**Mecanum-wheel ROS robot car for teaching**

**Who needs it and why**
- Schools and university labs order class sets from our catalogue to teach ROS 2 mapping and navigation.
- They need a small indoor car that drives ahead, sideways and on the spot, with circuit boards that pupils can see and reach.

**Goals**
- 1,000 cars a year.
- Carries 2 kg, reaches 1 m/s on the level and climbs a 1 in 10 ramp loaded.
- Drives for a one-hour lesson, then recharges overnight without taking the battery out.
- A teacher swaps the battery within 5 minutes.
- Maps practice courses with walls 150 mm high, with an unbroken laser view of at least 180° ahead.
- The drives can be switched off while the computer runs.

**Limits**
- At most 280 mm long, 250 mm wide and 210 mm high with any antenna folded.
- At most 3.5 kg empty.
- At least 12 mm free under the body.
- Pupils lean on things: whatever guards the sensors bears 50 N from a leaning hand.
- Hard, level, dusty floors; rooms up to 35 °C with the computer at full load.
- 12 V battery system.

**Must take (our courses are written for these)**
- Computer board 85 × 56 mm, M2.5 holes on 58 × 49 mm, 5 V 4 A.
- Lidar 52 mm across and 36 mm high, scanning through its top 11 mm; three M2.5 threads on a 40 mm circle.
- Depth camera 98 × 26 × 22 mm, two M3 threads 62 mm apart underneath; tilts by hand 15° up and down.

**How we make things**
- We are a small robot maker, at home in sheet metal and hand assembly.
- Moulds and stamping dies only for pieces that we need 4,000 or more of a year.
- One person assembles a car with hand tools.

---

**Five and a half kilos on four wheels**

At the limits the car weighs 3.5 kg and carries 2 kg, so 54 N stands on the floor. The axles will be rigid, so on a slightly uneven floor two diagonal wheels may carry everything. With the payload 45 mm ahead of the middle, the front one takes 27 + 20 × 45 / 160 = 33 N. On the 1 in 10 ramp, with 5% assumed for rolling drag, the wheels must push 54 × (0.10 + 0.05) = 8.1 N.

That settles the wheel size. At 75 mm each wheel needs 8.1 × 0.0375 / 4 = 0.076 N m, and a common 12 V, 30:1 gearmotor of 37 mm is rated at 0.1. A 100 mm wheel would need 0.101 and leave nothing. A 60 mm wheel lowers the whole body by 7.5 mm, and the lowest screw heads would then clear the floor by 9 mm instead of 16; the brief wants 12. At 333 rpm, between the motor's rated and free speeds, a 75 mm wheel runs 1.3 m/s.

Each axle needs two motors in line. I could lay the motors lengthwise and turn the drive with bevel gears, but that adds four gear pairs to save width that I don't need. End to end, two motors of 65.8 mm with 6.4 mm between their encoder magnets put the gearbox faces 138 mm apart. Bracket walls, a 1 mm gap and a 2 mm shell on each side make the body 148 mm wide. The wheels and their bolt heads bring it to 223.

The gearbox shaft sits 7 mm off centre. With the shaft lowest, the gearbox's underside is at 26 mm, over a floor plate whose top is at 22. Turned sideways it would reach down to 19 and hit the plate, so the shaft goes at the bottom.

**What has to see over what**

The course walls are 150 mm high. On an upper deck the lidar's window would begin at 157 mm and look over them. On the main deck, at 91 mm, it scans between 116 and 127. So the lidar goes there, at the nose.

The camera must then look over the lidar, which calls for a raised mount. One long deck for everything would put the boards, lidar and camera in a row of 186 mm out of 245, and the camera would still need a tower of its own. I use two decks: the lidar and motor board on the main deck, and the computer, camera and antenna on an upper one at 132 mm. Both boards stay in sight and reach, the lower one from the sides.

The load goes between lidar and camera. On the bare deck it would press on the lidar's lead, which rises nearly 5 mm, and cover the air vents. So a plate of 120 × 38 mm carries it on four 10 mm spacers, with its screws sunk flush.

The upper deck is one piece of 2.5 mm 5052 aluminium with three legs folded down. Two rails, 11 mm wide, run forward and down to a bow in front of the lidar. They are rolled 1.5° too far, so the bow presses on the shell's rim with about 6 N and doesn't rattle. Under a 50 N hand, a rail acts as a beam fixed at the deck and resting on the rim: 3/16 × 50 × 118 = 1,100 N mm, over a section modulus of 11.5 mm³, is about 100 MPa. The sheet yields above 160.

Pupils will lift the car by the bow, and loaded it weighs 54 N. With its end loose, each rail would get 27 × 118 / 11.5 = 280 MPa and stay bent. So two folded clips, screwed to the main deck behind the bow, reach over it. Between them the bow bears 54 × 76 / 4 = 1,030 N mm, about 90 MPa. Each clip bears 27 × 22 = 590 N mm over 11 mm³ beside its screw, 54 MPa. The deck takes 54 × 50 = 2,700 N mm over 89 mm³, 30 MPa, and hands the pull to the front motor brackets through its two M4 screws. The shell's tabs carry none of it.

The camera stands on a small frame of foot, posts and plate, held by two friction hinges of 0.15 N m each. At full tilt its 0.13 kg pulls with about 0.024 N m, so it stays where it is put.

**Ten rollers that make one circle**

Each roller lies at 45°, with its axis 31.5 mm from the axle. A 29 mm roller covers atan(10.25 / 31.5) = 18° to each side, exactly half the 36° pitch, so the next roller takes over as one leaves. Eight rollers would have to be 37 mm long and only 6.8 mm thick at their ends, which leaves no rubber over a 7 mm core. Ten it is: 12 mm in the middle, 8.8 at the ends.

The rollers are natural rubber moulded on glass-filled nylon cores, 40,000 a year. A ball bearing of 2.5 × 6 mm would leave under 0.5 mm of core around it, so two flanged brass bushes run on a steel shoulder screw instead. The nut stops on the screw's shoulder and can't pinch the roller.

A moulded cage would need side-moving cores for its slanted ears. I hold the rollers between two stamped plates with bent ears on a moulded nylon core. One plate serves both faces of a wheel, and each hand comes to 4,000 a year, which earns a die. A turned 6061 hub grips the motor shaft's flat with two set screws, and three M2.5 bolts pull the wheel against it. The wheel overhangs the gearbox's boss by 18.5 mm: 33 × 18.5 = 610 N mm. A roller that skids along its axis can add 19 N sideways at the floor, 19 × 37.5 = 710 N mm. Together that is 62 MPa in the 6 mm shaft.

**A body without a mould**

At 1,000 a year the body can't be moulded. The shell is one strip of 2 mm 5052, rolled round four 25 mm corners and welded at the rear. Floor plate and main deck are flat laser-cut sheets inside it. Four folded steel brackets carry the motors and tie floor to deck, and four hexagon pillars take the upper deck's legs. Notches, open at the bottom, let the shell down over the shafts.

**Battery from below**

A battery reached from above would lie under two decks of wiring. Mine comes down out of the floor on a hatch with keyholes: ease four screws, slide it back, lift it out and pull one plug. The pack lies low between the axles, on foam and under a strap with two screws.

It holds 11.1 V and 5.1 Ah. Four motors at their rated 0.4 A, plus 2.6 A for a fully loaded 5 V converter, draw about 4.2 A, which gives 1.2 hours. An outside 1 A charger feeds a socket in the rear wall and needs a little over 5 hours.

**Current, heat and leads**

Each driver on the motor board limits its motor to 1.65 A, so the drives peak at 6.6 A and the whole car at 9.4 A, behind a 10 A fuse. The nose button works one electronic switch that cuts everything. A small slide switch works a second one that cuts only the drives.

The computer gets an extruded heat sink with a 36 mm fan sunk into it. Motor, battery, button and charging leads rise through one grommet behind the motor board and the highest loops reach into a window in the upper deck. A clip under the main deck keeps the long ones off the encoder magnets.

**Putting it together**

Wheels, drives, shell, both decks and the battery hatch are built as groups. The drives and pillars are screwed to the floor plate, the shell comes down over them, then the main deck goes in and is plugged up. The upper deck follows, with its leg screws dropped through 6.2 mm holes above the feet, and the two clips are screwed down over its bow. They cost two more screws whenever that deck comes off. Hubs and wheels go on next, and the hatch last. For repair, with the battery and the upper deck off, the two front deck screws and the shell's four floor screws out and the motor leads unplugged, the floor plate comes away downward with all four drives.

**Against the brief**

- Size: met, 254 × 223 × 184 mm, and 188 high with the camera tilted.
- Mass: 3.1 kg by estimate, to be weighed.
- Clearance: met, 16 mm under the hatch's screw heads.
- Speed: met, 1.3 m/s. Ramp: met by the sum above; the drag is to be tested, sideways too.
- Payload: 2 kg is met for strength, even at one end of its plate: 20 × 40 / 16 = 50 MPa. It is missed for room. The free deck is a strip of only about 40 × 126 mm, and on its plate 2 kg of steel is 56 mm high. Only some 30 mm is free there when the camera tilts fully down, so such a load blocks that tilt. I have to ask the buyer whether loads of that footprint, low enough for the camera to look over, suit the lessons. A bigger load needs the decks laid out anew, which the model doesn't have.
- One hour: 1.2 hours by the sum with a new, full pack, but not shown in use. The charging path's blocking diode stops the pack a little short of full, which takes some of that margin, and age takes more. What the pack then gives has to be measured; below 4.2 Ah it must be a bigger one.
- Overnight charging and separate drive switch: met. Battery swap in 5 minutes: to be tested.
- Wall height: met. Laser view: met, about 200° unbroken. Behind that the rails, legs, motor board and load cast shadows, which the software must mask.
- 50 N from a leaning hand: met by the rails, about 100 MPa, but open for the lidar's head and the camera, which rise above them and need guards of their own. Lifting the loaded car by the bow's middle holds by the sums above, with about 90 MPa in the bow, and is to be tested. Gripped at a corner, it puts 54 × 106 / 76 = 75 N on one clip, 150 MPa, and 54 × 30 / 11.5 = 140 MPa in the bow beside it; both are too near yield, so the clips must be wider and reach further out to the sides.
- Camera tilt: met, 20° each way, but downward only over a load of up to some 30 mm. Tilted fully down, it sees the lidar in the lower part of its picture.
- Full computer load at 35 °C: to be tested.
- Dusty floors: open. Mesh covers the side vents, but the axle notches are open and the roller bushes unsealed; a run in dust must show whether they need covers.
- One person with hand tools: met for screws, plugs and tape. Clinch nuts, pilot pins and roller bushes need a press or a hot tool, and must be fitted beforehand.
- 12 V system: met, with a three-cell pack.
- Computer, lidar and camera: met, each on its given holes or threads, with 5 A at 5 V for the computer.

Some weak spots remain to be solved. Nothing may stand before the lidar's window, so its head rises unguarded above the bow; a guard reaching over it from behind has to be worked out. Without springs a wheel can lift on a bad floor, and the position estimate then drifts; trials on the course floors must settle whether one axle has to pivot. The roller nuts pass 1 mm above the floor, so this is no car for carpet. The power button's cap is the foremost point and meets a wall first, so it has to be sunk or moved. The fuse has only 6% in hand over the peak, and nothing once the pack is down to 9 V and the converter draws 3.2 A instead of 2.6. Whether it holds then has to be tried with all four motors at their limit; if not, that limit must come down.

design.py (build123d, millimetres) builds the pieces and their assembly, and ends with product, the parts list, where each made piece names the folder of its shop programs. Its other words: bodies: what moves as one, the first standing still; joins: how the copies of a body hold; joints: a tree, each at 0 in the pose drawn; holds_by: the pair that keeps a setting, or hand, or load; rolls: how it runs on the floor; cables: drawn only; order: each copy with the way it comes from, and how far; show: about six seconds of the product at work; along: threaded on before the wire is fixed; carries: the load of its use; yearly: how many are made in a year; spec: the ratings, loads, sizes and flows of such a product; drives: what moves each axis; tools: tool points with their payload. Part 1 of 3:

FILE: design.py
"""Mecanum-wheel ROS robot car. The nose points to -y, the robot's left is +x."""
import math

from build123d import *


UP = (Align.CENTER, Align.CENTER, Align.MIN)
DOWN = (Align.CENTER, Align.CENTER, Align.MAX)
SIDES = (1, -1)

# Sheet and screw holes
SHEET, BEND_R, RELIEF_W = 2, 2, 2
CLEAR_M2, WIDE_M2, CLEAR_M25, WIDE_M25, CLEAR_M3, WIDE_M3, CLEAR_M4 = 2.2, 2.4, 2.7, 2.9, 3.4, 4, 4.5
CLINCH_HOLE, CLINCH_HOLE_M4 = 4.2, 5.4  # for self-clinching nuts M3 and M4

# Body
BODY_W, BODY_L, BODY_H, BODY_R, BODY_Z = 148, 250, 70, 25, 21
BODY_Y = -2  # the body's middle, from the middle between the axles
NOSE_Y, TAIL_Y = BODY_Y - BODY_L / 2, BODY_Y + BODY_L / 2
DECK_Z = BODY_Z + BODY_H
FLOOR_Z = 22  # top of the floor plate
PLATE_GAP = 0.6  # floor and deck inside the welded and coated shell
SEAM = 0.1  # welded butt seam in the rear wall
GILLS = [((12.5, 77), 3.1, (-13, 68.5), (-38, 51.5)),  # (y, z) of the wide end, its radius, the middle, the tip
         ((21.5, 62), 3.6, (-5, 56.5), (-32, 45)),
         ((32.5, 44.5), 3.8, (3, 43.5), (-27, 37.5))]
GILL_TIP_R = 1.2
SCREEN_Y, SCREEN_Z, SCREEN_L, SCREEN_H, SCREEN_R, SCREEN_T = -1, 58, 86, 54, 4, 0.5  # dust mesh behind the gills
AXLE_NOTCH_W, AXLE_NOTCH_Z, AXLE_NOTCH_R = 33, 62, 10  # lets the shell down over the shafts and motor screws, behind the wheels
TAB_Y, TAB_X, TAB_W, TAB_L, TAB_SCREW = -52, 18, 14, 16, 10.5  # tabs in the side walls and the rear wall, clear of the corners' former
TAB_ROOM_W, TAB_ROOM_Z = TAB_W + 2 * RELIEF_W, FLOOR_Z + 6
TAB_SCREWS = [(s * (BODY_W / 2 - TAB_SCREW), TAB_Y) for s in SIDES] + [(s * TAB_X, TAIL_Y - TAB_SCREW) for s in SIDES]
BUTTON_Z, PANEL_HOLE = 69, 12.3
CHARGE_X, CHARGE_Z, SLEEVE_LUG = 30, 72, 4  # charging socket in the rear wall, and its sleeve's lug above its axis

# Main deck
VENT_X, VENT_Y, VENT_PITCH, VENT_W, VENT_LENGTHS = 49, -44, 6.2, 3, (14, 21, 26, 30, 26, 21, 14)
DECK_SCREW_X, DECK_SCREW_OFFSET, PILOT_OFFSET = 62, 6, 14  # offsets: from the axle
PILOT_D, PILOT_L, PILOT_HOLE, PILOT_KNURL = 4, 8, 4.5, 4.6  # flush pins in the rear pair of holes tie the rear brackets to the deck
DECK_SLOTS = [(0, -13, 28, 8, 0), (45, 70, 26, 10, 90), (-45, 70, 26, 10, 90), (-54, 48, 22, 6, 90)]  # x, y, length, width, angle
SPARE_HOLE = 3
LOAD_W, LOAD_L, LOAD_R, LOAD_Y, LOAD_POST, LOAD_SCREW_X, LOAD_SCREW_YS = 120, 38, 4, -41, 10, 20, (-54, -28)  # the payload's plate, above the lidar's lead and the vents
GROMMET_Y, GROMMET_HOLE, GROMMET_BORE, GROMMET_OD = 82.5, 30, 24, 36
SMALL_GROMMET_AT, SMALL_GROMMET_HOLE, SMALL_GROMMET_BORE, SMALL_GROMMET_OD = (-38.5, 102), 25, 19, 31  # a moulded USB-A plug passes
CLIP_Y, CLIP_W, CLIP_L, CLIP_H, CLIP_WALL = 10, 18, 14, 8, 1.3
PILLAR_AF, PILLAR_THREAD, PILLAR_DRILL, PILLAR_MOUTH = 8, 10, 13, 3.6
PILLAR_L = DECK_Z - SHEET - FLOOR_Z

# Upper deck, rails and legs
UPPER_Z, UPPER_FRONT, UPPER_REAR, UPPER_R = 132, -4, 117, 20
UPPER_T, UPPER_BEND_R = 2.5, 2.5  # two clips hold the bow down when the car is lifted by it; each rail bears 60 N on its middle
UPPER_SETBACK = UPPER_T + UPPER_BEND_R
RAIL_W, RAIL_START, RAIL_R, RAIL_SLOPE, RAIL_ROOT_R, BOW_R = 11, -8, 145, 23.5, 12, 21
RAIL_PRELOAD = 1.5  # degrees rolled beyond the slope, so the bow presses on the rim with 6 N (30 MPa in the rails) and can't rattle
SLOPE = math.radians(RAIL_SLOPE)
RAMP_Y, RAMP_Z = RAIL_START - RAIL_R * math.sin(SLOPE), UPPER_Z - RAIL_R * (1 - math.cos(SLOPE))
RAMP_L = (RAMP_Z - UPPER_T * math.cos(SLOPE) - DECK_Z) / math.sin(SLOPE)  # the bow ends on the middle of the shell's rim
BOW_CLIP_X, BOW_CLIP_W, BOW_CLIP_TIP, BOW_CLIP_CREST, BOW_CLIP_SCREW, BOW_CLIP_REAR, BOW_PLAY = 38, 20, -124, -115, -102, -97, 0.2
LEG_Y, LEG_W, REAR_LEG_W, FOOT_L, FOOT_SCREW, REAR_SCREW_X = 16, 20, 44, 16, 10.5, 6
LEG_NOTCH = UPPER_SETBACK + UPPER_T / 2
FOOT_SCREWS = [(s * (BODY_W / 2 - FOOT_SCREW), LEG_Y) for s in SIDES] + [(s * REAR_SCREW_X, UPPER_REAR - FOOT_SCREW) for s in SIDES]
KEY_HOLE = 6.2  # over each foot, wide enough for the screw's head on its driver
WINDOW_W, WINDOW_L, WINDOW_Y, WINDOW_R = 78, 37, 72.5, 3
UPPER_SLOT_Y, UPPER_SLOT_L, UPPER_SLOT_W = 33, 78, 8
UPPER_SPARES = [(55, 98), (46, 101), (64, 80), (57, 9)]
ANTENNA_X, ANTENNA_Y, ANTENNA_HOLE = 63, 101, 6.5

# Wheels
WHEEL_D, WHEEL_W, TRACK, WHEELBASE = 75, 31, 187, 160
AXLE_Z = WHEEL_D / 2
WHEELS = {"front left": (1, -1, -10.5), "front right": (-1, -1, 7.5), "rear left": (1, 1, -14.5), "rear right": (-1, 1, -14.5)}  # side, end, angle
ROLLERS, ROLLER_ANGLE, ROLLER_D, ROLLER_END_D, ROLLER_L = 10, 45, 12, 8.8, 29
ROLLER_RING = (WHEEL_D - ROLLER_D) / 2
CORE_D, CORE_BORE, BUSH_SEAT, COLLAR_D, COLLAR_W = 7.2, 3.6, 4.16, 8.6, 2.4  # roller core; its collar keys the tyre
BUSH_BORE, BUSH_D, BUSH_L, BUSH_GROOVE_D, BUSH_GROOVE_W, BUSH_FLANGE_D, BUSH_FLANGE_T, BUSH_LEAD = 2.5, 4.2, 3, 3.8, 0.8, 5.4, 0.4, 0.3
AXLE_HEAD_D, AXLE_HEAD_H, AXLE_KEY, AXLE_KEY_DEPTH, AXLE_THREAD, AXLE_TIP = 3.8, 2, 1.5, 1.2, 2, 4.8  # roller screw
AXLE_D, AXLE_RELIEF_D, AXLE_RELIEF_W, AXLE_LEAD, END_PLAY = 2.42, 1.5, 0.4, 0.2, 0.4
EAR_GAP = ROLLER_L + 2 * BUSH_FLANGE_T + END_PLAY
PLATE_T, PLATE_BEND_R, PLATE_BORE, BOLT_RING, BOLTS = 1.5, 1.5, 16, 12, 3
SLIT_U, SLIT_W, SLIT_END, TOOTH_CORNER, EAR_R = 25.3, 1.6, 5, 23, 2.8  # slit: its distance from the axle, width and end
TILT = math.radians(ROLLER_ANGLE)
EAR_OUT = EAR_GAP / 2 + PLATE_T  # from a roller's middle to an ear's outer face
EAR_SETBACK = (PLATE_BEND_R + PLATE_T) * math.tan(TILT / 2)
EAR_BEND = (EAR_OUT - WHEEL_W / 2 * math.cos(TILT)) / math.sin(TILT) - EAR_SETBACK  # where an ear starts to bend
EAR_HOLE = (WHEEL_W / 2 - EAR_OUT * math.cos(TILT)) / math.sin(TILT) - EAR_SETBACK  # from the bend's end to the hole
DRUM_D, DRUM_BORE, DRUM_WALL, SPIGOT_D, SPIGOT_L, DRAFT = 32, 14, 2, 15.8, 1.3, 0.6
DRUM_L = WHEEL_W - 2 * PLATE_T
SPIGOT_LEAD, SPIGOT_KEY, KEYWAY_W = 0.3, 2, 2.2  # a key on each spigot clocks both plates to the bolt holes
POCKET_START, POCKET_ARC, POCKET_R = 27, 66, 0.8  # cored from both ends
HUB_FLANGE_D, HUB_FLANGE_T, HUB_BOSS_D, HUB_BOSS_L, HUB_CHAMFER, SET_SCREWS = 30, 4.5, 13.6, 14, 0.5, (3, 8)
HUB_RECESS_D, HUB_RECESS, HUB_PILOT, HUB_VENT = 13, 2, 5.8, 4  # the recess clears the gearbox's boss

# Gearmotors: the face of a JGB37 or 37D gearbox, six M3 on a 31 circle with the 6 mm D shaft between two of them
MOTOR_X = 69
GEARBOX_D, GEARBOX_L, CAN_D, CAN_L, ENCODER_L, SHAFT_OFFSET, MOTOR_RING = 37, 22, 34.5, 30.8, 13, 7, 31
SHAFT_D, SHAFT_FLAT, SHAFT_L, FLAT_L, BOSS_D, BOSS_H = 6, 5.5, 21, 12, 12, 6
MOTOR_SCREWS = [(MOTOR_RING / 2 * math.cos(math.radians(a)), SHAFT_OFFSET + MOTOR_RING / 2 * math.sin(math.radians(a))) for a in (60, 120, 240, 300)]
BRACKET_W, BRACKET_FOOT, BRACKET_TOP, BRACKET_BEND_R, BOSS_HOLE = 40, 24, 17, 1, 12.3
BRACKET_SCREWS = [(x, y) for x in (-8, -17) for y in (-13, 13)]  # from the motor's face and axle
HUB_SEAT = MOTOR_X + SHAFT_L - (TRACK - WHEEL_W) / 2  # the floor of the hub's bore, which stops on the shaft's end

# Battery: it comes down out of the floor on a hatch; the fuse hangs over the bay, under the main deck
BAY_W, BAY_L, BAY_R, HATCH_W, HATCH_L, HATCH_R, HATCH_SCREW_X, HATCH_SCREW_Y = 108, 92, 3, 114, 121, 6, 44, 52
HATCH_Y, HATCH_SLIDE, HEAD_HOLE, FINGER_Y, FINGER_L, FINGER_W = -2.5, 5.5, 6.5, 32, 38, 20
PACK_Y, PACK_W, PACK_L, PACK_H, PACK_SOCKET_X, PACK_SOCKET_Z = -13, 70, 56, 38, 27, 25
PAD_W, PAD_L, PAD_R, PAD_T, PAD_SQUEEZED = 64, 38, 3, 10, 6.7
STRAP_W, STRAP_FOOT, STRAP_SCREW_X, STRAP_PLAY, LIP_W, LIP_H = 24, 16, 47, 0.8, 20, 15
STRAP_H = PAD_SQUEEZED + PACK_H + SHEET
FUSE_X, FUSE_Y, FUSE_W, FUSE_L, FUSE_H, FUSE_EAR, FUSE_LEAD_Z = -24, 33, 26, 11, 22, 11, 6

# Lidar
LIDAR_Y, LIDAR_D, LIDAR_H, LIDAR_HEAD_D, LIDAR_HEAD_H, LIDAR_GAP = -88, 52, 23, 34.5, 11, 2
LIDAR_SCREW_RING = 20
LIDAR_SCREWS = [(LIDAR_SCREW_RING * math.cos(math.radians(a)), LIDAR_SCREW_RING * math.sin(math.radians(a))) for a in (30, 150, 270)]
ADAPTER_X, ADAPTER_Y, ADAPTER_PITCH_X, ADAPTER_PITCH_Y = 29, 39.5, 15, 20
ADAPTER_W, ADAPTER_L, ADAPTER_H, ADAPTER_SPACER = 20, 25, 10, 4  # under the deck
ADAPTER_HOLES = [(x * ADAPTER_PITCH_X / 2, y * ADAPTER_PITCH_Y / 2) for x in SIDES for y in SIDES]

# Both boards: 85 x 56, holes on the 58 x 49 pattern of a Raspberry Pi
PCB_L, PCB_W, PCB_T, PCB_R, PCB_HOLE_X, PCB_HOLE_Y, PCB_EDGE = 85, 56, 1.6, 3, 58, 49, 3.5
BOARD_X, BOARD_Y, BOARD_POST = 4, 47, 12
BOARD_Z = DECK_Z + BOARD_POST
BOARD_HOLES = [(PCB_EDGE - PCB_L / 2 + k * PCB_HOLE_X, s * PCB_HOLE_Y / 2) for k in (0, 1) for s in SIDES]
MOTOR_SOCKETS = [(-25.5, 23.5), (3.5, 16), (-15.5, 16), (-6.5, 23.5)]  # front right, rear left, rear right, front left
BATTERY_SOCKET, BUTTON_SOCKET, DATA_SOCKET, POWER_SOCKET = (9.3, 23.5), (27.5, 23.5), (-30, 16), (29, 13.5)
CHARGER_SOCKET, TERMINAL, SMALL_TERMINAL, ENABLE_SWITCH, DISPLAY_SOCKET = (38.5, 21.5), (36.5, -14), (-37.5, -15.5), (36, -24), (-17.5, -24.5)
XH_PITCH, XH_W, XH_H, XH_MATED, XT30_H, XT30_MATED, VH_H, VH_MATED, MICRO_H, MICRO_MATED = 2.5, 5.8, 7, 9.8, 10.7, 17, 9, 16.5, 5, 17
XT30_PINS, VH_PINS, PLUG_GRIP = (5, 2.7, 0), (3.96, 1.7, 0.55), 0.04  # pins: pitch, hole, distance from the socket's middle
DISPLAY_S, DISPLAY_SOCKET_H = 27, 8.5
COMPUTER_X, COMPUTER_Y, COMPUTER_POST = 3.5, 71, 10
COMPUTER_Z = UPPER_Z + COMPUTER_POST
COMPUTER_HOLES = [(-x, y) for x, y in BOARD_HOLES]
SINK_X = PCB_L / 2 - PCB_EDGE - PCB_HOLE_X / 2  # middle of the heat sink, header and fan
HEADER_PINS, HEADER_PITCH, HEADER_PIN, CHIP_S, CHIP_H, THERMAL_PAD_T = 20, 2.54, 0.64, 17, 3, 1
USB_X, USB_STACKS, USB_LEVELS = -44.5, (0, 18), (4, 12)
PORT_X, PORT_Z, PORT_L, PORT_H, PORT_WALL, INLET_Y, USB_C_W, USB_C_PLUG = PCB_L / 2 + 0.8, PCB_T + 1.6, 7, 3.2, 0.4, -16, 9, 19
WIFI_AT, FAN_SOCKET_Y = (25, -14), 9

# Heat sink and fan
SINK_L, SINK_H, SINK_UNDER, SINK_BASE, SINK_RAIL, FINS, FIN_T, FIN_PITCH = 65, 16, 5, 2.5, 6.1, 14, 1.2, 3
SINK_NOTCH, SINK_NOTCH_R, SINK_THREAD, SINK_DRILL, FAN_POCKET, COVER_T = 51.8, 3, 6, 8, 37.6, 0.8
PEDESTAL_S, PEDESTAL_Z, SINK_FOOT_D, SINK_FOOT_H = 20, CHIP_H + 0.8 * THERMAL_PAD_T, 5, 1.5  # the feet stand on the board's mounting pads
FAN_D, FAN_HUB, FAN_H, FAN_BLADES, FAN_SCREW_RING, FAN_EAR = 36, 21, 9, 9, 14, 1

# Camera and its mount
CAMERA_W, CAMERA_H, CAMERA_L, CAMERA_SCREW_X, GLASS_W, GLASS_H, GLASS_T = 98, 26, 22, 31, 60, 16, 0.6
LENSES = [(-19.5, 0, 8), (-11, 0, 5.5), (-6.3, 3.3, 3), (0, 0, 8), (10, 0, 8), (20.5, 0, 8.5)]  # x, z, diameter
CAMERA_VENTS = [(-20, 4), (14, 8)]  # middle and count
BEZEL_L, BEZEL_SEAM = 3, 0.3
MOUNT_FRONT, MOUNT_W, POST_W, POST_L, POST_H, MOUNT_WALL_H = -21, 50, 9, 16, 21, 11.5
POST_X, POST_Y, POST_Z = (MOUNT_W - POST_W) / 2, MOUNT_FRONT + POST_L / 2, UPPER_Z + SHEET
POST_THREAD, POST_DRILL, POST_FRONT_Z, POST_SIDE_Y, POST_SIDE_Z, POST_PIN, POST_PIN_DEPTH = 5.8, 7.5, 18, -4.5, (3.5, 12), 2, 2.5
CRADLE_W, CRADLE_T, SINK_M3 = 74, 3, 6.72
CRADLE_Y, CRADLE_Z = MOUNT_FRONT + CAMERA_L / 2, POST_Z + POST_H
TILT_Y, TILT_Z, TILT_RANGE = -1, 136, 20
LEAF_T, BARREL_D, LEAF_OUT, LEAF_REAR, HINGE_SCREW_X, HINGE_SCREW_YS, HINGE_POST_Z = 1.5, 6, 36, 21, 31, (8, 17), 10.5  # behind the mount

# Antenna: SMA bulkhead socket, 1/4-36
SMA_D, SMA_AF, ANTENNA_FOOT, ANTENNA_NECK, ANTENNA_PIVOT, WHIP_D, WHIP_L, WHIP_TAIL, SMA_TAIL = 6.35, 8, 6.5, 26.5, 33, 8.6, 121, 5.5, 20


def folded(points, thickness, radius):
    """The section of a bent sheet whose middle line runs through the points."""
    with BuildSketch() as section:
        with BuildLine():
            FilletPolyline(*points, radius=radius + thickness / 2)
        trace(line_width=thickness)
    return section.sketch


def mirrored(points):
    return [(s * x, y) for x, y in points for s in SIDES]


def shifted(points, dx, dy):
    return [(x + dx, y + dy) for x, y in points]


def turned(point, degrees):
    return tuple(Vector(point).rotate(Axis.Z, degrees))[:2]


# ---------------------------------------------------------------- body

def body_plan(inset):
    with BuildSketch() as plan:
        with Locations((0, BODY_Y)):
            RectangleRounded(BODY_W - 2 * inset, BODY_L - 2 * inset, BODY_R - inset)
    return plan.sketch


def tab_room():
    with BuildSketch() as room:
        RectangleRounded(TAB_ROOM_W, 2 * (TAB_ROOM_Z - BODY_Z), RELIEF_W / 2)
    return room.sketch


def rear_openings():
    """What is cut from the rear wall, in x and z: the room of two tabs and the charging socket's hole."""
    with BuildSketch() as openings:
        with Locations(*mirrored([(TAB_X, BODY_Z)])):
            add(tab_room())
        with Locations((CHARGE_X, CHARGE_Z)):
            Circle(PANEL_HOLE / 2)
    return openings.sketch


def tab_section(outside):
    """A tab, bent in from the wall whose outer face lies at that distance from the middle."""
    wall, level = abs(outside) - SHEET / 2, FLOOR_Z + SHEET / 2
    return folded([(math.copysign(x, outside), z) for x, z in ((wall, TAB_ROOM_Z), (wall, level), (abs(outside) - TAB_L, level))], SHEET, BEND_R)


def side_openings():
    """What is cut from each side wall, in y and z: three gills, two axle notches and the room of a tab."""
    with BuildSketch() as openings:
        for wide, radius, middle, tip in GILLS:
            spine = Edge.make_three_point_arc(wide, middle, tip)
            halves = ((0, radius), (0.5, (radius + GILL_TIP_R) / 2), (1, GILL_TIP_R))
            lower, upper = ([spine @ k + (spine % k).rotate(Axis.Z, turn) * half for k, half in halves] for turn in (90, -90))
            with BuildLine():
                ThreePointArc(*upper)
                ThreePointArc(upper[2], spine @ 1 + (spine % 1) * GILL_TIP_R, lower[2])
                ThreePointArc(*lower[::-1])
                ThreePointArc(lower[0], spine @ 0 - (spine % 0) * radius, upper[0])
            make_face()
        with Locations(*[(s * WHEELBASE / 2, BODY_Z) for s in SIDES]):
            RectangleRounded(AXLE_NOTCH_W, 2 * (AXLE_NOTCH_Z - BODY_Z), AXLE_NOTCH_R)
        with Locations((TAB_Y, BODY_Z), (TAB_Y - TAB_W, BODY_Z)):
            add(tab_room())
    return openings.sketch


def make_shell():
    with BuildPart() as shell:
        with BuildSketch(Plane.XY.offset(BODY_Z)):
            add(body_plan(0))
            add(body_plan(SHEET), mode=Mode.SUBTRACT)
            with Locations((0, TAIL_Y)):
                Rectangle(SEAM, 4 * SHEET, mode=Mode.SUBTRACT)
        extrude(amount=BODY_H)
        extrude(Plane.YZ * side_openings(), BODY_W, dir=(1, 0, 0), both=True, mode=Mode.SUBTRACT)
        extrude(Plane.XZ.offset(-TAIL_Y) * rear_openings(), SHEET, dir=(0, -1, 0), mode=Mode.SUBTRACT)
        for s in SIDES:
            extrude(Plane.XZ.offset(-TAB_Y) * tab_section(s * BODY_W / 2), TAB_W / 2, both=True)
            extrude(Plane.YZ.offset(s * TAB_X) * tab_section(TAIL_Y), TAB_W / 2, both=True)
        with Locations(*[(x, y, FLOOR_Z) for x, y in TAB_SCREWS]):
            Cylinder(CLINCH_HOLE / 2, SHEET, align=UP, mode=Mode.SUBTRACT)
        with Locations((0, NOSE_Y, BUTTON_Z)):
            Cylinder(PANEL_HOLE / 2, 4 * SHEET, rotation=(90, 0, 0), mode=Mode.SUBTRACT)
    return shell.part


def make_gill_screen():
    with BuildPart() as screen:
        with BuildSketch():
            RectangleRounded(SCREEN_L, SCREEN_H, SCREEN_R)
        extrude(amount=SCREEN_T)
    return screen.part


FLOOR_SCREWS = [(side * (MOTOR_X + x), end * WHEELBASE / 2 + y) for side, end, _ in WHEELS.values() for x, y in BRACKET_SCREWS]
HATCH_SCREWS = mirrored([(HATCH_SCREW_X, s * HATCH_SCREW_Y) for s in SIDES])
STRAP_SCREWS = mirrored([(STRAP_SCREW_X, PACK_Y)])
FUSE_SCREWS = [(FUSE_X + FUSE_EAR, FUSE_Y)]
ADAPTER_SCREWS = shifted(ADAPTER_HOLES, ADAPTER_X, ADAPTER_Y)
DECK_SCREWS = mirrored([(DECK_SCREW_X, DECK_SCREW_OFFSET - WHEELBASE / 2)])
REAR_PILOTS, FRONT_PILOTS = (mirrored([(DECK_SCREW_X, end * (WHEELBASE / 2 + PILOT_OFFSET))]) for end in SIDES)  # the front pair stays open
BOARD_SCREWS = shifted(BOARD_HOLES, BOARD_X, BOARD_Y)
COMPUTER_SCREWS = shifted(COMPUTER_HOLES, COMPUTER_X, COMPUTER_Y)
HINGE_SCREWS = mirrored([(HINGE_SCREW_X, y) for y in HINGE_SCREW_YS])
BOW_SCREWS = mirrored([(BOW_CLIP_X, BOW_CLIP_SCREW)])
LOAD_SCREWS = mirrored([(LOAD_SCREW_X, y) for y in LOAD_SCREW_YS])


def floor_plan():
    with BuildSketch() as plan:
        add(body_plan(SHEET + PLATE_GAP))
        RectangleRounded(BAY_W, BAY_L, BAY_R, mode=Mode.SUBTRACT)
        for places, diameter in ((FLOOR_SCREWS + FOOT_SCREWS, CLEAR_M3), (TAB_SCREWS, WIDE_M3)):
            with Locations(*places):
                Circle(diameter / 2, mode=Mode.SUBTRACT)
    return plan.sketch


def make_floor_plate():  # it comes off downward with all four drives on it
    with BuildPart() as floor:
        extrude(floor_plan(), SHEET, dir=(0, 0, 1))
        with Locations(*HATCH_SCREWS):
            Hole(CLINCH_HOLE / 2)
    return floor.part


def make_battery_hatch():  # it hangs in its keyholes when the screws are eased; two fingers in the slot slide it back and lift it out
    with BuildPart() as hatch:
        with BuildSketch():
            with Locations((0, HATCH_Y)):
                RectangleRounded(HATCH_W, HATCH_L, HATCH_R)
            with Locations((0, FINGER_Y)):
                SlotOverall(FINGER_L, FINGER_W, mode=Mode.SUBTRACT)
            with Locations(*shifted(HATCH_SCREWS, 0, -HATCH_SLIDE / 2)):
                SlotCenterToCenter(HATCH_SLIDE, CLEAR_M3, rotation=90, mode=Mode.SUBTRACT)
            for places, diameter in ((shifted(HATCH_SCREWS, 0, -HATCH_SLIDE), HEAD_HOLE), (STRAP_SCREWS, WIDE_M3)):
                with Locations(*places):
                    Circle(diameter / 2, mode=Mode.SUBTRACT)
        extrude(amount=SHEET)
    return hatch.part


def deck_plan():
    with BuildSketch() as plan:
        add(body_plan(SHEET + PLATE_GAP))
        for k, length in enumerate(VENT_LENGTHS):
            with Locations(*mirrored([(VENT_X, VENT_Y + (k - len(VENT_LENGTHS) // 2) * VENT_PITCH)])):
                SlotOverall(length, VENT_W, mode=Mode.SUBTRACT)
        for x, y, length, width, angle in DECK_SLOTS:
            with Locations((x, y)):
                SlotOverall(length, width, rotation=angle, mode=Mode.SUBTRACT)
        for places, diameter in ((DECK_SCREWS, CLEAR_M4), (FOOT_SCREWS, WIDE_M3), (FUSE_SCREWS, CLEAR_M3), (FRONT_PILOTS, PILOT_HOLE), (LOAD_SCREWS, CLEAR_M3),
                                 ([*BOARD_SCREWS, *shifted(LIDAR_SCREWS, 0, LIDAR_Y)], WIDE_M25), (ADAPTER_SCREWS, WIDE_M2),
                                 ([(0, GROMMET_Y)], GROMMET_HOLE), ([SMALL_GROMMET_AT], SMALL_GROMMET_HOLE)):
            with Locations(*places):
                Circle(diameter / 2, mode=Mode.SUBTRACT)
    return plan.sketch


def make_main_deck():
    with BuildPart() as deck:
        extrude(deck_plan(), SHEET, dir=(0, 0, 1))
        with Locations(*REAR_PILOTS):
            Hole(PILOT_HOLE / 2)
        with Locations(*BOW_SCREWS):
            Hole(CLINCH_HOLE / 2)
    return deck.part


def upper_plan(front):
    """The upper deck seen from above, with its rails running forward to y = front."""
    with BuildSketch() as plan:
        with Locations((0, (front + UPPER_REAR) / 2)):
            Rectangle(BODY_W, UPPER_REAR - front)
        fillet(plan.vertices().group_by(Axis.Y)[-1], UPPER_R)
        with Locations((0, UPPER_FRONT)):
            RectangleRounded(BODY_W - 2 * RAIL_W, 2 * BODY_L, RAIL_ROOT_R, align=(Align.CENTER, Align.MAX), mode=Mode.SUBTRACT)
        with Locations(*[(s * BODY_W / 2, LEG_Y + e * (LEG_W + UPPER_T) / 2) for s in SIDES for e in SIDES]):
            SlotCenterToCenter(2 * LEG_NOTCH, UPPER_T, mode=Mode.SUBTRACT)
        with Locations(*mirrored([((REAR_LEG_W + UPPER_T) / 2, UPPER_REAR)])):
            SlotCenterToCenter(2 * LEG_NOTCH, UPPER_T, rotation=90, mode=Mode.SUBTRACT)
        with Locations(*mirrored([(BODY_W / 2, LEG_Y)])):
            Rectangle(2 * UPPER_SETBACK, LEG_W, mode=Mode.SUBTRACT)
        with Locations((0, UPPER_REAR)):
            Rectangle(REAR_LEG_W, 2 * UPPER_SETBACK, mode=Mode.SUBTRACT)
        with Locations((0, WINDOW_Y)):
            RectangleRounded(WINDOW_W, WINDOW_L, WINDOW_R, mode=Mode.SUBTRACT)
        with Locations((0, UPPER_SLOT_Y)):
            SlotOverall(UPPER_SLOT_L, UPPER_SLOT_W, mode=Mode.SUBTRACT)
        for places, diameter in ((COMPUTER_SCREWS, WIDE_M25), (HINGE_SCREWS, CLEAR_M3),
                                 (mirrored(UPPER_SPARES), SPARE_HOLE), (mirrored([(ANTENNA_X, ANTENNA_Y)]), ANTENNA_HOLE)):
            with Locations(*places):
                Circle(diameter / 2, mode=Mode.SUBTRACT)
    return plan.sketch


def bow_plan():
    """The rails' straight run and the bow that joins them, from y = 0 down the slope."""
    with BuildSketch() as bow:
        RectangleRounded(BODY_W, 2 * RAMP_L, BOW_R)
        RectangleRounded(BODY_W - 2 * RAIL_W, 2 * (RAMP_L - RAIL_W), BOW_R - RAIL_W, mode=Mode.SUBTRACT)
        Rectangle(BODY_W, RAMP_L, align=(Align.CENTER, Align.MAX), mode=Mode.INTERSECT)
    return bow.sketch


def leg_section(outside):
    """A leg with its foot, whose outer face lies at that distance from the middle."""
    middle, top, foot = abs(outside) - UPPER_T / 2, UPPER_Z - UPPER_T / 2, DECK_Z + UPPER_T / 2
    points = [(abs(outside) - LEG_NOTCH, top), (middle, top), (middle, foot), (abs(outside) - FOOT_L, foot)]
    return folded([(math.copysign(x, outside), z) for x, z in points], UPPER_T, UPPER_BEND_R)


def make_upper_deck():
    ramp = Plane((0, RAMP_Y, RAMP_Z), (1, 0, 0), (0, -math.sin(SLOPE), math.cos(SLOPE)))
    with BuildPart() as deck:
        with BuildSketch(Plane.YZ):
            with BuildLine():
                roll = CenterArc((RAIL_START, UPPER_Z - RAIL_R), RAIL_R - UPPER_T / 2, 90, RAIL_SLOPE)
                Line((UPPER_REAR, UPPER_Z - UPPER_T / 2), roll @ 0)
            trace(line_width=UPPER_T)
        extrude(amount=BODY_W, both=True)
        extrude(upper_plan(NOSE_Y), 2 * UPPER_Z, dir=(0, 0, 1), mode=Mode.INTERSECT)
        extrude(ramp * bow_plan(), UPPER_T, dir=-ramp.z_dir)
        for s in SIDES:
            extrude(Plane.XZ.offset(-LEG_Y) * leg_section(s * BODY_W / 2), LEG_W / 2, both=True)
        extrude(Plane.YZ * leg_section(UPPER_REAR), REAR_LEG_W / 2, both=True)
        for z, diameter in ((UPPER_Z - UPPER_T, KEY_HOLE), (DECK_Z, CLEAR_M3)):
            with Locations(*[(x, y, z) for x, y in FOOT_SCREWS]):
                Cylinder(diameter / 2, UPPER_T, align=UP, mode=Mode.SUBTRACT)
    return deck.part


def make_bow_clip():  # its foot is screwed to the main deck, and its lip lies just over the bow, which still bears on the rim
    lip = lambda y: RAMP_Z + (y - RAMP_Y) * math.tan(SLOPE) + (SHEET / 2 + BOW_PLAY) / math.cos(SLOPE)
    foot, crest = DECK_Z + SHEET / 2, lip(BOW_CLIP_CREST)
    points = [(BOW_CLIP_REAR, foot), (BOW_CLIP_CREST + crest - foot, foot), (BOW_CLIP_CREST, crest), (BOW_CLIP_TIP, lip(BOW_CLIP_TIP))]
    with BuildPart() as clip:
        extrude(Plane.YZ * folded(points, SHEET, BEND_R), BOW_CLIP_W / 2, both=True)
        with Locations((0, BOW_CLIP_SCREW, DECK_Z)):
            Cylinder(CLEAR_M3 / 2, SHEET, align=UP, mode=Mode.SUBTRACT)
    return clip.part


def make_load_plate():
    with BuildPart() as plate:
        with BuildSketch():
            RectangleRounded(LOAD_W, LOAD_L, LOAD_R)
        extrude(amount=SHEET)
        with Locations(*[(x, y - LOAD_Y, SHEET) for x, y in LOAD_SCREWS]):
            CounterSinkHole(CLEAR_M3 / 2, SINK_M3 / 2, counter_sink_angle=90)
    return plate.part


def make_pillar():
    with BuildPart() as pillar:
        with BuildSketch():
            RegularPolygon(PILLAR_AF / 2, 6, major_radius=False)
        extrude(amount=PILLAR_L)
        for end in (Plane.XY, Plane((0, 0, PILLAR_L), z_dir=(0, 0, -1))):
            with Locations(end):
                Cylinder(1.5, PILLAR_THREAD, align=UP, mode=Mode.SUBTRACT)  # M3
                Cylinder(2.5 / 2, PILLAR_DRILL, align=UP, mode=Mode.SUBTRACT)
                Cone(PILLAR_MOUTH / 2, 0, PILLAR_MOUTH / 2, align=UP, mode=Mode.SUBTRACT)
    return pillar.part


def make_motor_bracket():  # the motor's face lies on x = 0, the floor on z = 0; the top flange is screwed (front) or pinned (rear) to the main deck
    axle = AXLE_Z - FLOOR_Z
    points = [(SHEET - BRACKET_FOOT, SHEET / 2), (SHEET / 2, SHEET / 2), (SHEET / 2, PILLAR_L - SHEET / 2), (SHEET - BRACKET_TOP, PILLAR_L - SHEET / 2)]
    with BuildPart() as bracket:
        extrude(Plane.XZ * folded(points, SHEET, BRACKET_BEND_R), BRACKET_W / 2, both=True)
        with BuildSketch(Plane.YZ):
            with Locations((0, axle)):
                Circle(BOSS_HOLE / 2)
                with Locations(*MOTOR_SCREWS):
                    Circle(CLEAR_M3 / 2)
        extrude(amount=SHEET, mode=Mode.SUBTRACT)
        with Locations(*BRACKET_SCREWS):
            Cylinder(CLINCH_HOLE / 2, SHEET, align=UP, mode=Mode.SUBTRACT)
        for offset, diameter in ((DECK_SCREW_OFFSET, CLINCH_HOLE_M4), (PILOT_OFFSET, PILOT_HOLE)):
            with Locations(*[(DECK_SCREW_X - MOTOR_X, s * offset, PILLAR_L) for s in SIDES]):
                Cylinder(diameter / 2, SHEET, align=DOWN, mode=Mode.SUBTRACT)  # one for each side of the robot
    return bracket.part


def make_battery_strap():  # two legs and two lips hold the pack on all four sides
    side, end, top = PACK_W / 2 + STRAP_PLAY + SHEET / 2, PACK_L / 2 + STRAP_PLAY + SHEET / 2, STRAP_H - SHEET / 2
    leg, lip = [(side + STRAP_FOOT, SHEET / 2), (side, SHEET / 2), (side, top)], [(end, STRAP_H - LIP_H), (end, top)]
    with BuildPart() as strap:
        for plane, half, width in ((Plane.XZ, leg, STRAP_W), (Plane.YZ, lip, LIP_W)):
            extrude(plane * folded(half + [(-x, z) for x, z in half[::-1]], SHEET, BEND_R), width / 2, both=True)
        with Locations(*mirrored([(STRAP_SCREW_X, 0)])):
            Cylinder(CLINCH_HOLE / 2, SHEET, align=UP, mode=Mode.SUBTRACT)
    return strap.part


def make_battery_pad():  # the strap squeezes it by a third
    with BuildPart() as pad:
        with BuildSketch():
            RectangleRounded(PAD_W, PAD_L, PAD_R)
        extrude(amount=PAD_T)
    return pad.part


# ---------------------------------------------------------------- wheels

def plate_disc(hand):
    """The flat part of a wheel plate: ten teeth, each up to where its ear bends."""
    pitch, back, under = 360 / ROLLERS, SLIT_U - SLIT_W / 2, SLIT_U + SLIT_W / 2
    at = lambda u, t, k: turned((u, -hand * t), -hand * k * pitch)
    with BuildSketch() as disc:
        with BuildLine():
            for k in range(ROLLERS):
                Polyline(at(back, SLIT_END, k - 1), at(back, TOOTH_CORNER, k - 1), at(ROLLER_RING + EAR_R, EAR_BEND, k), at(under, EAR_BEND, k), at(under, SLIT_END, k))
                ThreePointArc(at(under, SLIT_END, k), at(SLIT_U, SLIT_END - SLIT_W / 2, k), at(back, SLIT_END, k))
        make_face()
        Circle(PLATE_BORE / 2, mode=Mode.SUBTRACT)
        SlotCenterPoint((PLATE_BORE / 4, 0), (PLATE_BORE / 2, 0), KEYWAY_W, mode=Mode.SUBTRACT)
        with PolarLocations(BOLT_RING, BOLTS):
            Circle(CLEAR_M25 / 2, mode=Mode.SUBTRACT)
    return disc.sketch


def ear_plan(hand):
    """An ear beyond its bend, which ends at y = 0."""
    root, hole = Vector(SLIT_U + SLIT_W / 2, 0), Vector(ROLLER_RING, -hand * EAR_HOLE)
    touch = hole + (root - hole).normalized().rotate(Axis.Z, hand * math.degrees(math.acos(EAR_R / (root - hole).length))) * EAR_R
    with BuildSketch() as ear:
        with BuildLine():
            Polyline(touch, root, (ROLLER_RING + EAR_R, 0), hole + (EAR_R, 0))
            ThreePointArc(hole + (EAR_R, 0), hole + (0, -hand * EAR_R), touch)
        make_face()
        with Locations(hole):
            Circle(BUSH_BORE / 2, mode=Mode.SUBTRACT)
    return ear.sketch


def wheel_plate(hand):
    """The outer face lies on z = 0 and the ears bend up. The same plate serves on both faces of a wheel."""
    outer, under = PLATE_BEND_R + PLATE_T, SLIT_U + SLIT_W / 2
    bend = Axis((0, -hand * EAR_BEND, outer), (-hand, 0, 0))
    beyond = Plane((0, -hand * (EAR_BEND + outer * math.sin(TILT)), outer * (1 - math.cos(TILT))), (1, 0, 0), (0, hand * math.sin(TILT), math.cos(TILT)))
    with BuildPart() as ear:
        with BuildSketch(Plane.XZ.offset(hand * EAR_BEND)):
            with Locations((under, 0)):
                Rectangle(ROLLER_RING + EAR_R - under, PLATE_T, align=Align.MIN)
        revolve(axis=bend, revolution_arc=ROLLER_ANGLE)
        extrude(beyond * ear_plan(hand), PLATE_T, dir=beyond.z_dir)
    with BuildPart() as plate:
        extrude(plate_disc(hand), PLATE_T, dir=(0, 0, 1))
        with PolarLocations(0, ROLLERS):
            add(ear.part)
    return plate.part


def make_wheel_plate_right_hand():
    return wheel_plate(1)


def make_wheel_plate_left_hand():
    with BuildPart() as plate:
        add(mirror(wheel_plate(1), Plane.XZ, mode=Mode.PRIVATE))
    return plate.part


def make_wheel_core():
    half, lean = DRUM_L / 2, math.tan(math.radians(DRAFT))
    inner, outer = DRUM_BORE / 2, DRUM_D / 2
    with BuildPart() as core:
        with BuildSketch(Plane.XZ):
            Polygon((inner - (half + SPIGOT_L) * lean, 0), (outer, 0), (outer - half * lean, half), (SPIGOT_D / 2, half),
                    (SPIGOT_D / 2, half + SPIGOT_L - SPIGOT_LEAD), (SPIGOT_D / 2 - SPIGOT_LEAD, half + SPIGOT_L), (inner, half + SPIGOT_L), align=None)
        revolve(axis=Axis.Z)
        with BuildSketch(Plane.XY.offset(half)):
            SlotCenterPoint((SPIGOT_D / 4, 0), (SPIGOT_D / 2, 0), SPIGOT_KEY)
            Circle(SPIGOT_D / 2 - SPIGOT_LEAD, mode=Mode.SUBTRACT)
        extrude(amount=SPIGOT_L - SPIGOT_LEAD)
        with BuildSketch(Plane.XY.offset(half)):
            for k in range(BOLTS):
                with BuildLine(mode=Mode.PRIVATE):
                    spine = CenterArc((0, 0), (inner + outer) / 2, k * 360 / BOLTS + POCKET_START, POCKET_ARC)
                SlotArc(spine, outer - inner - 2 * DRUM_WALL + 0.6)
        extrude(amount=DRUM_WALL / 2 - half, taper=DRAFT, mode=Mode.SUBTRACT)
        fillet(core.edges().filter_by_position(Axis.Z, DRUM_WALL / 2 - 0.01, DRUM_WALL / 2 + 0.01), POCKET_R)
        with PolarLocations(BOLT_RING, BOLTS):
            Cone(CLEAR_M25 / 2, CLEAR_M25 / 2 + half * lean, half, align=UP, mode=Mode.SUBTRACT)
        mirror(about=Plane.XY)
    return core.part


def make_hub():  # the wheel seats on z = 0; the blind 6 H7 bore seats on the end of the gearmotor's shaft
    with BuildPart() as hub:
        Cylinder(HUB_FLANGE_D / 2, HUB_FLANGE_T, align=DOWN)
        Cylinder(HUB_BOSS_D / 2, HUB_BOSS_L, align=UP)
        rims = hub.edges().filter_by(GeomType.CIRCLE).group_by(Axis.Z)
        chamfer(rims[0] + rims[-1], HUB_CHAMFER)
        Hole(HUB_VENT / 2)
        with Locations((0, 0, -HUB_FLANGE_T)):
            for diameter, depth in ((HUB_RECESS_D, HUB_RECESS), (SHAFT_D, HUB_FLANGE_T + HUB_SEAT - HUB_CHAMFER), (HUB_PILOT, HUB_FLANGE_T + HUB_SEAT)):
                Cylinder(diameter / 2, depth, align=UP, mode=Mode.SUBTRACT)
        with Locations((0, 0, HUB_RECESS - HUB_FLANGE_T)):
            Cone(SHAFT_D / 2 + HUB_CHAMFER, SHAFT_D / 2, HUB_CHAMFER, align=UP, mode=Mode.SUBTRACT)
        with PolarLocations(BOLT_RING, BOLTS):
            Hole(2.5 / 2)  # M2.5
        with Locations(*[(0, 0, z) for z in SET_SCREWS]):
            Cylinder(1.5, HUB_BOSS_D, rotation=(-90, 0, 0), align=UP, mode=Mode.SUBTRACT)  # M3
    return hub.part


CORE_END_D = CORE_D - (ROLLER_L - COLLAR_W) * math.tan(math.radians(DRAFT))
CORE_OUTSIDE = [(COLLAR_D / 2, 0), (COLLAR_D / 2, COLLAR_W / 2), (CORE_D / 2, COLLAR_W / 2), (CORE_END_D / 2, ROLLER_L / 2)]  # radius and height, from the middle to one end


def make_roller_core():
    half, waist = ROLLER_L / 2, CORE_BORE / 2 - (ROLLER_L / 2 - BUSH_L) * math.tan(math.radians(DRAFT))
    with BuildPart() as core:
        with BuildSketch(Plane.XZ):
            Polygon((waist, 0), *CORE_OUTSIDE, (BUSH_SEAT / 2, half), (BUSH_SEAT / 2, half - BUSH_L), (CORE_BORE / 2, half - BUSH_L), align=None)
            mirror(about=Plane.XZ)
        revolve(axis=Axis.Z)
    return core.part


def make_roller_tyre():  # the barrel keeps the wheel's outline round
    half = ROLLER_L / 2
    with BuildPart() as tyre:
        with BuildSketch(Plane.XZ):
            with BuildLine():
                ThreePointArc((ROLLER_END_D / 2, -half), (ROLLER_D / 2, 0), (ROLLER_END_D / 2, half))
                Polyline((ROLLER_END_D / 2, half), *CORE_OUTSIDE[:0:-1], *[(r, -z) for r, z in CORE_OUTSIDE[1:]], (ROLLER_END_D / 2, -half))
            make_face()
        revolve(axis=Axis.Z)
    return tyre.part


def make_roller_screw():  # the head bears on z = 0; the greased shank runs through both ears, and the nut stops on its shoulder, so it can't pinch the roller
    shoulder = -2 * EAR_OUT
    with BuildPart() as axle:
        Cylinder(AXLE_D / 2, -shoulder, align=DOWN)
        chamfer(axle.edges().sort_by(Axis.Z)[0], AXLE_LEAD / 2)
        with Locations((0, 0, shoulder)):
            Cylinder(AXLE_RELIEF_D / 2, AXLE_RELIEF_W, align=DOWN)
        with Locations((0, 0, shoulder - AXLE_RELIEF_W)):
            Cylinder(AXLE_THREAD / 2, AXLE_TIP - AXLE_RELIEF_W, align=DOWN)  # M2
        Cylinder(AXLE_HEAD_D / 2, AXLE_HEAD_H, align=UP)
        rims = axle.edges().filter_by(GeomType.CIRCLE).group_by(Axis.Z)
        chamfer(rims[0] + rims[-1], AXLE_LEAD)
        with BuildSketch(Plane.XY.offset(AXLE_HEAD_H)):
            RegularPolygon(AXLE_KEY / 2, 6, major_radius=False)
        extrude(amount=-AXLE_KEY_DEPTH, mode=Mode.SUBTRACT)
    return axle.part


def make_roller_bush():  # its flange stands on z = 0 and is the thrust face; set in hot, so the nylon flows into its groove and its knurl, which is drawn smooth
    with BuildPart() as bush:
        Cylinder(BUSH_D / 2, BUSH_L, align=DOWN)
        with BuildSketch(Plane.XY.offset(-BUSH_L / 2)):
            Circle(BUSH_D)
            Circle(BUSH_GROOVE_D / 2, mode=Mode.SUBTRACT)
        extrude(amount=BUSH_GROOVE_W / 2, both=True, mode=Mode.SUBTRACT)
        Cylinder(BUSH_FLANGE_D / 2, BUSH_FLANGE_T, align=UP)
        Hole(BUSH_BORE / 2)
        rims = bush.edges().filter_by(GeomType.CIRCLE).group_by(Axis.Z)
        chamfer(rims[-1] + rims[0].sort_by(SortBy.RADIUS)[:1], BUSH_LEAD)  # lead-ins for the ears and the screw
    return bush.part


# ---------------------------------------------------------------- camera mount and heat sink

def make_camera_foot():  # the front edge lies on y = 0
    flat = POST_L - SHEET - BEND_R
    with BuildPart() as foot:
        with BuildSketch():
            Rectangle(MOUNT_W, flat, align=(Align.CENTER, Align.MIN))
            with Locations(*mirrored([(POST_X, POST_L / 2)])):
                Circle(CLEAR_M3 / 2, mode=Mode.SUBTRACT)
        extrude(amount=SHEET)
        wall = folded([(0, SHEET / 2), (POST_L - SHEET / 2, SHEET / 2), (POST_L - SHEET / 2, MOUNT_WALL_H)], SHEET, BEND_R)
        extrude(Plane.YZ * wall, MOUNT_W / 2 - POST_W - PLATE_GAP, both=True)
    return foot.part


def make_camera_post():
    with BuildPart() as post:
        Box(POST_W, POST_L, POST_H, align=UP)
        for face in (Plane.XY, Plane((0, 0, POST_H), z_dir=(0, 0, -1)), Plane((0, POST_L / 2, HINGE_POST_Z), z_dir=(0, -1, 0))):
            with Locations(face):
                Cylinder(1.5, POST_THREAD, align=UP, mode=Mode.SUBTRACT)  # M3
                Cylinder(2.5 / 2, POST_DRILL, align=UP, mode=Mode.SUBTRACT)
        with Locations((0, -POST_L / 2, POST_FRONT_Z)):
            Cylinder(SPARE_HOLE / 2, POST_PIN_DEPTH, rotation=(-90, 0, 0), align=UP, mode=Mode.SUBTRACT)
        with Locations(*[(0, POST_SIDE_Y, z) for z in POST_SIDE_Z]):
            Cylinder(POST_PIN / 2, POST_W, rotation=(0, 90, 0), mode=Mode.SUBTRACT)
    return post.part


def make_camera_plate():
    with BuildPart() as plate:
        with BuildSketch():
            RectangleRounded(CRADLE_W, CAMERA_L, 1)
            with Locations(*mirrored([(CAMERA_SCREW_X, 0)])):
                Circle(CLEAR_M3 / 2, mode=Mode.SUBTRACT)
        extrude(amount=CRADLE_T)
        with Locations(*[(s * POST_X, POST_Y - CRADLE_Y, CRADLE_T) for s in SIDES]):
            CounterSinkHole(CLEAR_M3 / 2, SINK_M3 / 2, counter_sink_angle=90)
    return plate.part


FIN_EDGE = ((FINS - 1) * FIN_PITCH + FIN_T) / 2
SINK_FLOOR = SINK_UNDER + SINK_BASE


def sink_section(stock=0):
    """The extruded profile, in y and z: a base with fins above and the pedestal's rib below, between two rails."""
    with BuildSketch() as section:
        with Locations((0, SINK_UNDER)):
            Rectangle(PCB_W, SINK_BASE, align=(Align.CENTER, Align.MIN))
            with GridLocations(FIN_PITCH, 0, FINS, 1):
                Rectangle(FIN_T, SINK_H - SINK_UNDER, align=(Align.CENTER, Align.MIN))
            Rectangle(PEDESTAL_S, SINK_UNDER - PEDESTAL_Z + stock, align=(Align.CENTER, Align.MAX))
        with GridLocations(PCB_W - SINK_RAIL, 0, 2, 1):
            Rectangle(SINK_RAIL, SINK_H, align=(Align.CENTER, Align.MIN))
    return section.sketch


def header_notch():
    with BuildSketch() as notch:
        with Locations((0, -FIN_EDGE)):
            RectangleRounded(SINK_NOTCH, PCB_W, SINK_NOTCH_R, align=(Align.CENTER, Align.MAX))
    return notch.sketch


def make_heat_sink():
    with BuildPart() as sink:
        extrude(Plane.YZ * sink_section(), SINK_L / 2, both=True)
        extrude(header_notch(), SINK_H, dir=(0, 0, 1), mode=Mode.SUBTRACT)
        with GridLocations(SINK_L + PEDESTAL_S, 0, 2, 1):
            Box(SINK_L, PEDESTAL_S, SINK_UNDER, align=UP, mode=Mode.SUBTRACT)
        with BuildSketch():
            Rectangle(SINK_L, PCB_W)
            with GridLocations(PCB_HOLE_X, PCB_HOLE_Y, 2, 2):
                Circle(SINK_FOOT_D / 2, mode=Mode.SUBTRACT)
        extrude(amount=SINK_FOOT_H, mode=Mode.SUBTRACT)
        with Locations((0, 0, SINK_FLOOR)):
            Cylinder(FAN_POCKET / 2, SINK_H, align=UP, mode=Mode.SUBTRACT)
            with PolarLocations(FAN_SCREW_RING, 3):
                Cylinder(1, SINK_BASE, align=DOWN, mode=Mode.SUBTRACT)  # M2
        with GridLocations(PCB_HOLE_X, PCB_HOLE_Y, 2, 2):
            Cylinder(2.5 / 2, SINK_THREAD, align=UP, mode=Mode.SUBTRACT)  # M2.5
            Cylinder(2.05 / 2, SINK_DRILL, align=UP, mode=Mode.SUBTRACT)
    return sink.part


def make_sink_cover():
    with BuildPart() as cover:
        with BuildSketch():
            RectangleRounded(SINK_L, PCB_W, 1)
            add(header_notch(), mode=Mode.SUBTRACT)
            Circle(FAN_POCKET / 2, mode=Mode.SUBTRACT)
        extrude(amount=COVER_T)
    return cover.part


def bare_board(holes):
    with BuildPart() as board:
        with BuildSketch():
            RectangleRounded(PCB_L, PCB_W, PCB_R)
            with Locations(*holes):
                Circle(CLEAR_M25 / 2, mode=Mode.SUBTRACT)
        extrude(amount=PCB_T)
    return board.part


def make_motor_board():
    with BuildPart() as board:
        add(bare_board(BOARD_HOLES))
        for (x, y), (pitch, diameter, off_middle) in ((BATTERY_SOCKET, XT30_PINS), (POWER_SOCKET, VH_PINS)):
            with Locations((x, y + off_middle)):
                with GridLocations(pitch, 0, 2, 1):
                    Hole(diameter / 2)
    return board.part

# ---------------------------------------------------------------- bought: drive and supply

def make_gearmotor():  # the face lies on z = 0, the gearbox's middle at -y
    end = -GEARBOX_L - CAN_L
    with BuildPart() as motor:
        with Locations((0, -SHAFT_OFFSET, 0)):
            Cylinder(GEARBOX_D / 2, 3, align=DOWN)
            Cylinder(GEARBOX_D / 2 - 0.3, GEARBOX_L, align=DOWN)
            Cylinder(CAN_D / 2, -end, align=DOWN)
            with PolarLocations(MOTOR_RING / 2, 6):
                Cylinder(1.5, 4, align=DOWN, mode=Mode.SUBTRACT)
        fillet(motor.edges().filter_by(GeomType.CIRCLE).group_by(Axis.Z)[0], 2)
        Cylinder(BOSS_D / 2, BOSS_H, align=UP)
        Cylinder(SHAFT_D / 2 + 0.03, 2 * BOSS_H, mode=Mode.SUBTRACT)  # bronze bushes
        with Locations((0, -SHAFT_OFFSET, end)):
            Cylinder(5, 2.5, align=DOWN)  # rear bearing
            with GridLocations(22, 0, 2, 1):
                Box(0.5, 3, 6, align=DOWN)  # terminals
            with Locations((0, 0, -2.5)):
                Cylinder(CAN_D / 2 - 1, 1.6, align=DOWN)  # encoder board
                Cylinder(7, ENCODER_L - 2.5, align=DOWN)  # its magnet
                with Locations((0, -11, 0)):
                    Box(15, 6, 7, align=DOWN)  # six-pin plug
    return motor.part


def make_gearmotor_shaft():
    with BuildPart() as shaft:
        with Locations((0, 0, 0.1 - BOSS_H)):
            Cylinder(SHAFT_D / 2, SHAFT_L + BOSS_H - 0.1, align=UP)
        chamfer(shaft.edges().group_by(Axis.Z)[-1], 0.5)
        with Locations((0, SHAFT_FLAT - SHAFT_D / 2, SHAFT_L - FLAT_L)):
            Box(SHAFT_D, SHAFT_D, FLAT_L, align=(Align.CENTER, Align.MIN, Align.MIN), mode=Mode.SUBTRACT)
    return shaft.part


PACK_SOCKET = Location((PACK_SOCKET_X, PACK_L / 2, PACK_SOCKET_Z), (-90, 0, 0))


def make_battery():  # six 18650 cells in shrink wrap; its socket hangs on short leads, and is drawn fast to it
    with BuildPart() as pack:
        Box(PACK_W, PACK_L, PACK_H, align=UP)
        fillet(pack.edges().filter_by(Axis.X), 9)
        fillet(pack.faces().filter_by(Axis.X).edges(), 2)
        with Locations(PACK_SOCKET):
            add(socket(*XT30))
    return pack.part


def make_fuse_holder():
    with BuildPart() as holder:
        Box(FUSE_W, FUSE_L, FUSE_H / 2, align=UP)
        Box(FUSE_W - 6, FUSE_L - 2, FUSE_H, align=UP)  # cap over the blade fuse
        with BuildSketch():
            SlotCenterPoint((0, FUSE_EAR / 2), (0, FUSE_EAR), 8)
            with Locations((0, FUSE_EAR)):
                Circle(CLEAR_M3 / 2, mode=Mode.SUBTRACT)
        extrude(amount=SHEET)
    return holder.part


def make_button_body():  # seats on z = 0
    with BuildPart() as body:
        Cylinder(7, 1.5, align=UP)
        chamfer(body.edges().sort_by(Axis.Z)[-1], 0.8)
        Cylinder(6, 12, align=DOWN)
        Cylinder(5, 18, align=DOWN)
        with Locations((-2.5, 0, -18), (2.5, 0, -18)):
            Box(0.5, 2.2, 5, align=DOWN)
        with Locations((0, 0, -2.6)):
            Cylinder(4.6, 9, align=UP, mode=Mode.SUBTRACT)
    return body.part


def make_button_cap():
    with BuildPart() as cap:
        with Locations((0, 0, -1)):
            Cylinder(4.5, 2.8, align=UP)
        fillet(cap.edges().sort_by(Axis.Z)[-1], 0.25)
    return cap.part


def make_charging_socket():  # for a 5.5 x 2.1 barrel plug; the centre pin and its lug on the axis are plus, the sleeve is minus
    with BuildPart() as socket:
        Cylinder(6, 14, align=DOWN)
        Cylinder(6.9, 2, align=UP)
        chamfer(socket.edges().group_by(Axis.Z)[-1], 0.5)
        with Locations((0, 0, 2)):
            Cylinder(3.15, 10, align=DOWN, mode=Mode.SUBTRACT)
        with Locations((0, 0, 1)):
            Cylinder(1, 10, align=DOWN)
        with Locations((0, 0, -14), (0, -SLEEVE_LUG, -14)):
            Box(2.2, 0.4, 4.5, align=DOWN)
    return socket.part


def grommet(hole, bore, outside):
    with BuildPart() as part:
        with Locations((0, 0, 1), (0, 0, -SHEET - 1)):
            Cylinder(outside / 2, 2)
        fillet(part.edges(), 0.8)
        Cylinder(hole / 2, SHEET, align=DOWN)
        Hole(bore / 2)
    return part.part


def make_grommet():
    return grommet(GROMMET_HOLE, GROMMET_BORE, GROMMET_OD)


def make_small_grommet():
    return grommet(SMALL_GROMMET_HOLE, SMALL_GROMMET_BORE, SMALL_GROMMET_OD)


def make_cable_clip():  # hangs on its adhesive face at z = 0, and keeps the long leads off the encoders' magnets
    edge, inside, arm = CLIP_W / 2, CLIP_WALL - CLIP_W / 2, CLIP_WALL - CLIP_H
    with BuildPart() as clip:
        with BuildSketch(Plane.XZ):
            Polygon((edge, 0), (-edge, 0), (-edge, -CLIP_H), (edge, -CLIP_H), (edge - 2, -CLIP_WALL - 1), (edge - 2, arm),
                    (inside, arm), (inside, -CLIP_WALL), (edge, -CLIP_WALL), align=None)
        extrude(amount=CLIP_L / 2, both=True)
    return clip.part


# ---------------------------------------------------------------- bought: sensors

def make_lidar_base():
    with BuildPart() as base:
        Cylinder(LIDAR_D / 2, LIDAR_H, align=UP)
        fillet(base.edges().sort_by(Axis.Z)[-1], 0.6)
        with Locations((0, 0, LIDAR_H)):
            CounterBoreHole(4.05, LIDAR_HEAD_D / 2 + 0.5, 5, depth=14)
            with PolarLocations(LIDAR_D / 2 - 5.2, 4, 45):
                Hole(2.2, 3)  # housing screws
        with Locations(*LIDAR_SCREWS):
            Cylinder(2.5 / 2, 5, align=UP, mode=Mode.SUBTRACT)  # M2.5
    return base.part


def make_lidar_head():  # z = 0 is the base's shoulder
    with BuildPart() as head:
        with Locations((0, 0, LIDAR_GAP)):
            Cylinder(LIDAR_HEAD_D / 2, LIDAR_HEAD_H, align=UP)
        fillet(head.edges().sort_by(Axis.Z)[-1], 0.6)
        with Locations((0, 0, LIDAR_GAP)):
            Cylinder(LIDAR_HEAD_D / 2 - 2, LIDAR_GAP + 4.5, align=DOWN)
            Cylinder(4, LIDAR_GAP + 13.9, align=DOWN)
        with BuildSketch(Plane.XY.offset(LIDAR_GAP + LIDAR_HEAD_H)):
            with Locations((0, 2.5 - LIDAR_HEAD_D / 2)):
                RegularPolygon(1.3, 3, rotation=-90)  # index of the scan's zero
        extrude(amount=-0.3, mode=Mode.SUBTRACT)
    return head.part


def make_lidar_adapter():  # hangs by its soldered spacers from z = 0
    with BuildPart() as adapter:
        with Locations((0, 0, -ADAPTER_SPACER)):
            Box(ADAPTER_W, ADAPTER_L, PCB_T, align=DOWN)
            with GridLocations(0, ADAPTER_L - 6, 1, 2):
                Box(10, 6, ADAPTER_H - ADAPTER_SPACER, align=DOWN)  # lidar and USB sockets
        with Locations(*ADAPTER_HOLES):
            Cylinder(2, ADAPTER_SPACER, align=DOWN)
            Cylinder(1, ADAPTER_SPACER, align=DOWN, mode=Mode.SUBTRACT)  # M2
    return adapter.part


CAMERA_FACE = Plane.XZ.offset(CAMERA_L / 2).shift_origin((0, -CAMERA_L / 2, CAMERA_H / 2))


def make_camera():
    with BuildPart() as camera:
        with BuildSketch(CAMERA_FACE):
            SlotOverall(CAMERA_W, CAMERA_H)
        extrude(amount=-CAMERA_L)
        fillet(camera.faces().filter_by(Axis.Y).edges(), 0.8)
        with BuildSketch(CAMERA_FACE.offset(-BEZEL_L)):
            SlotOverall(CAMERA_W + 2 * BEZEL_SEAM, CAMERA_H + 2 * BEZEL_SEAM)
            SlotOverall(CAMERA_W - 2 * BEZEL_SEAM, CAMERA_H - 2 * BEZEL_SEAM, mode=Mode.SUBTRACT)
        extrude(amount=-BEZEL_SEAM, mode=Mode.SUBTRACT)
        with BuildSketch(CAMERA_FACE):
            SlotOverall(GLASS_W, GLASS_H)
        extrude(amount=-2 * GLASS_T, mode=Mode.SUBTRACT)
        with BuildSketch(Plane.XY.offset(CAMERA_H)):
            for middle, count in CAMERA_VENTS:
                with Locations((middle, 0)):
                    with GridLocations(4, 0, count, 1):
                        SlotOverall(11, 1.8, rotation=90)
            with GridLocations(CAMERA_W - CAMERA_H - 2, 0, 2, 1):
                Circle(2.5)  # housing screws
        extrude(amount=-2, mode=Mode.SUBTRACT)
        with Locations(*mirrored([(CAMERA_SCREW_X, 0)])):
            Cylinder(1.5, 6, align=UP, mode=Mode.SUBTRACT)  # M3
    return camera.part
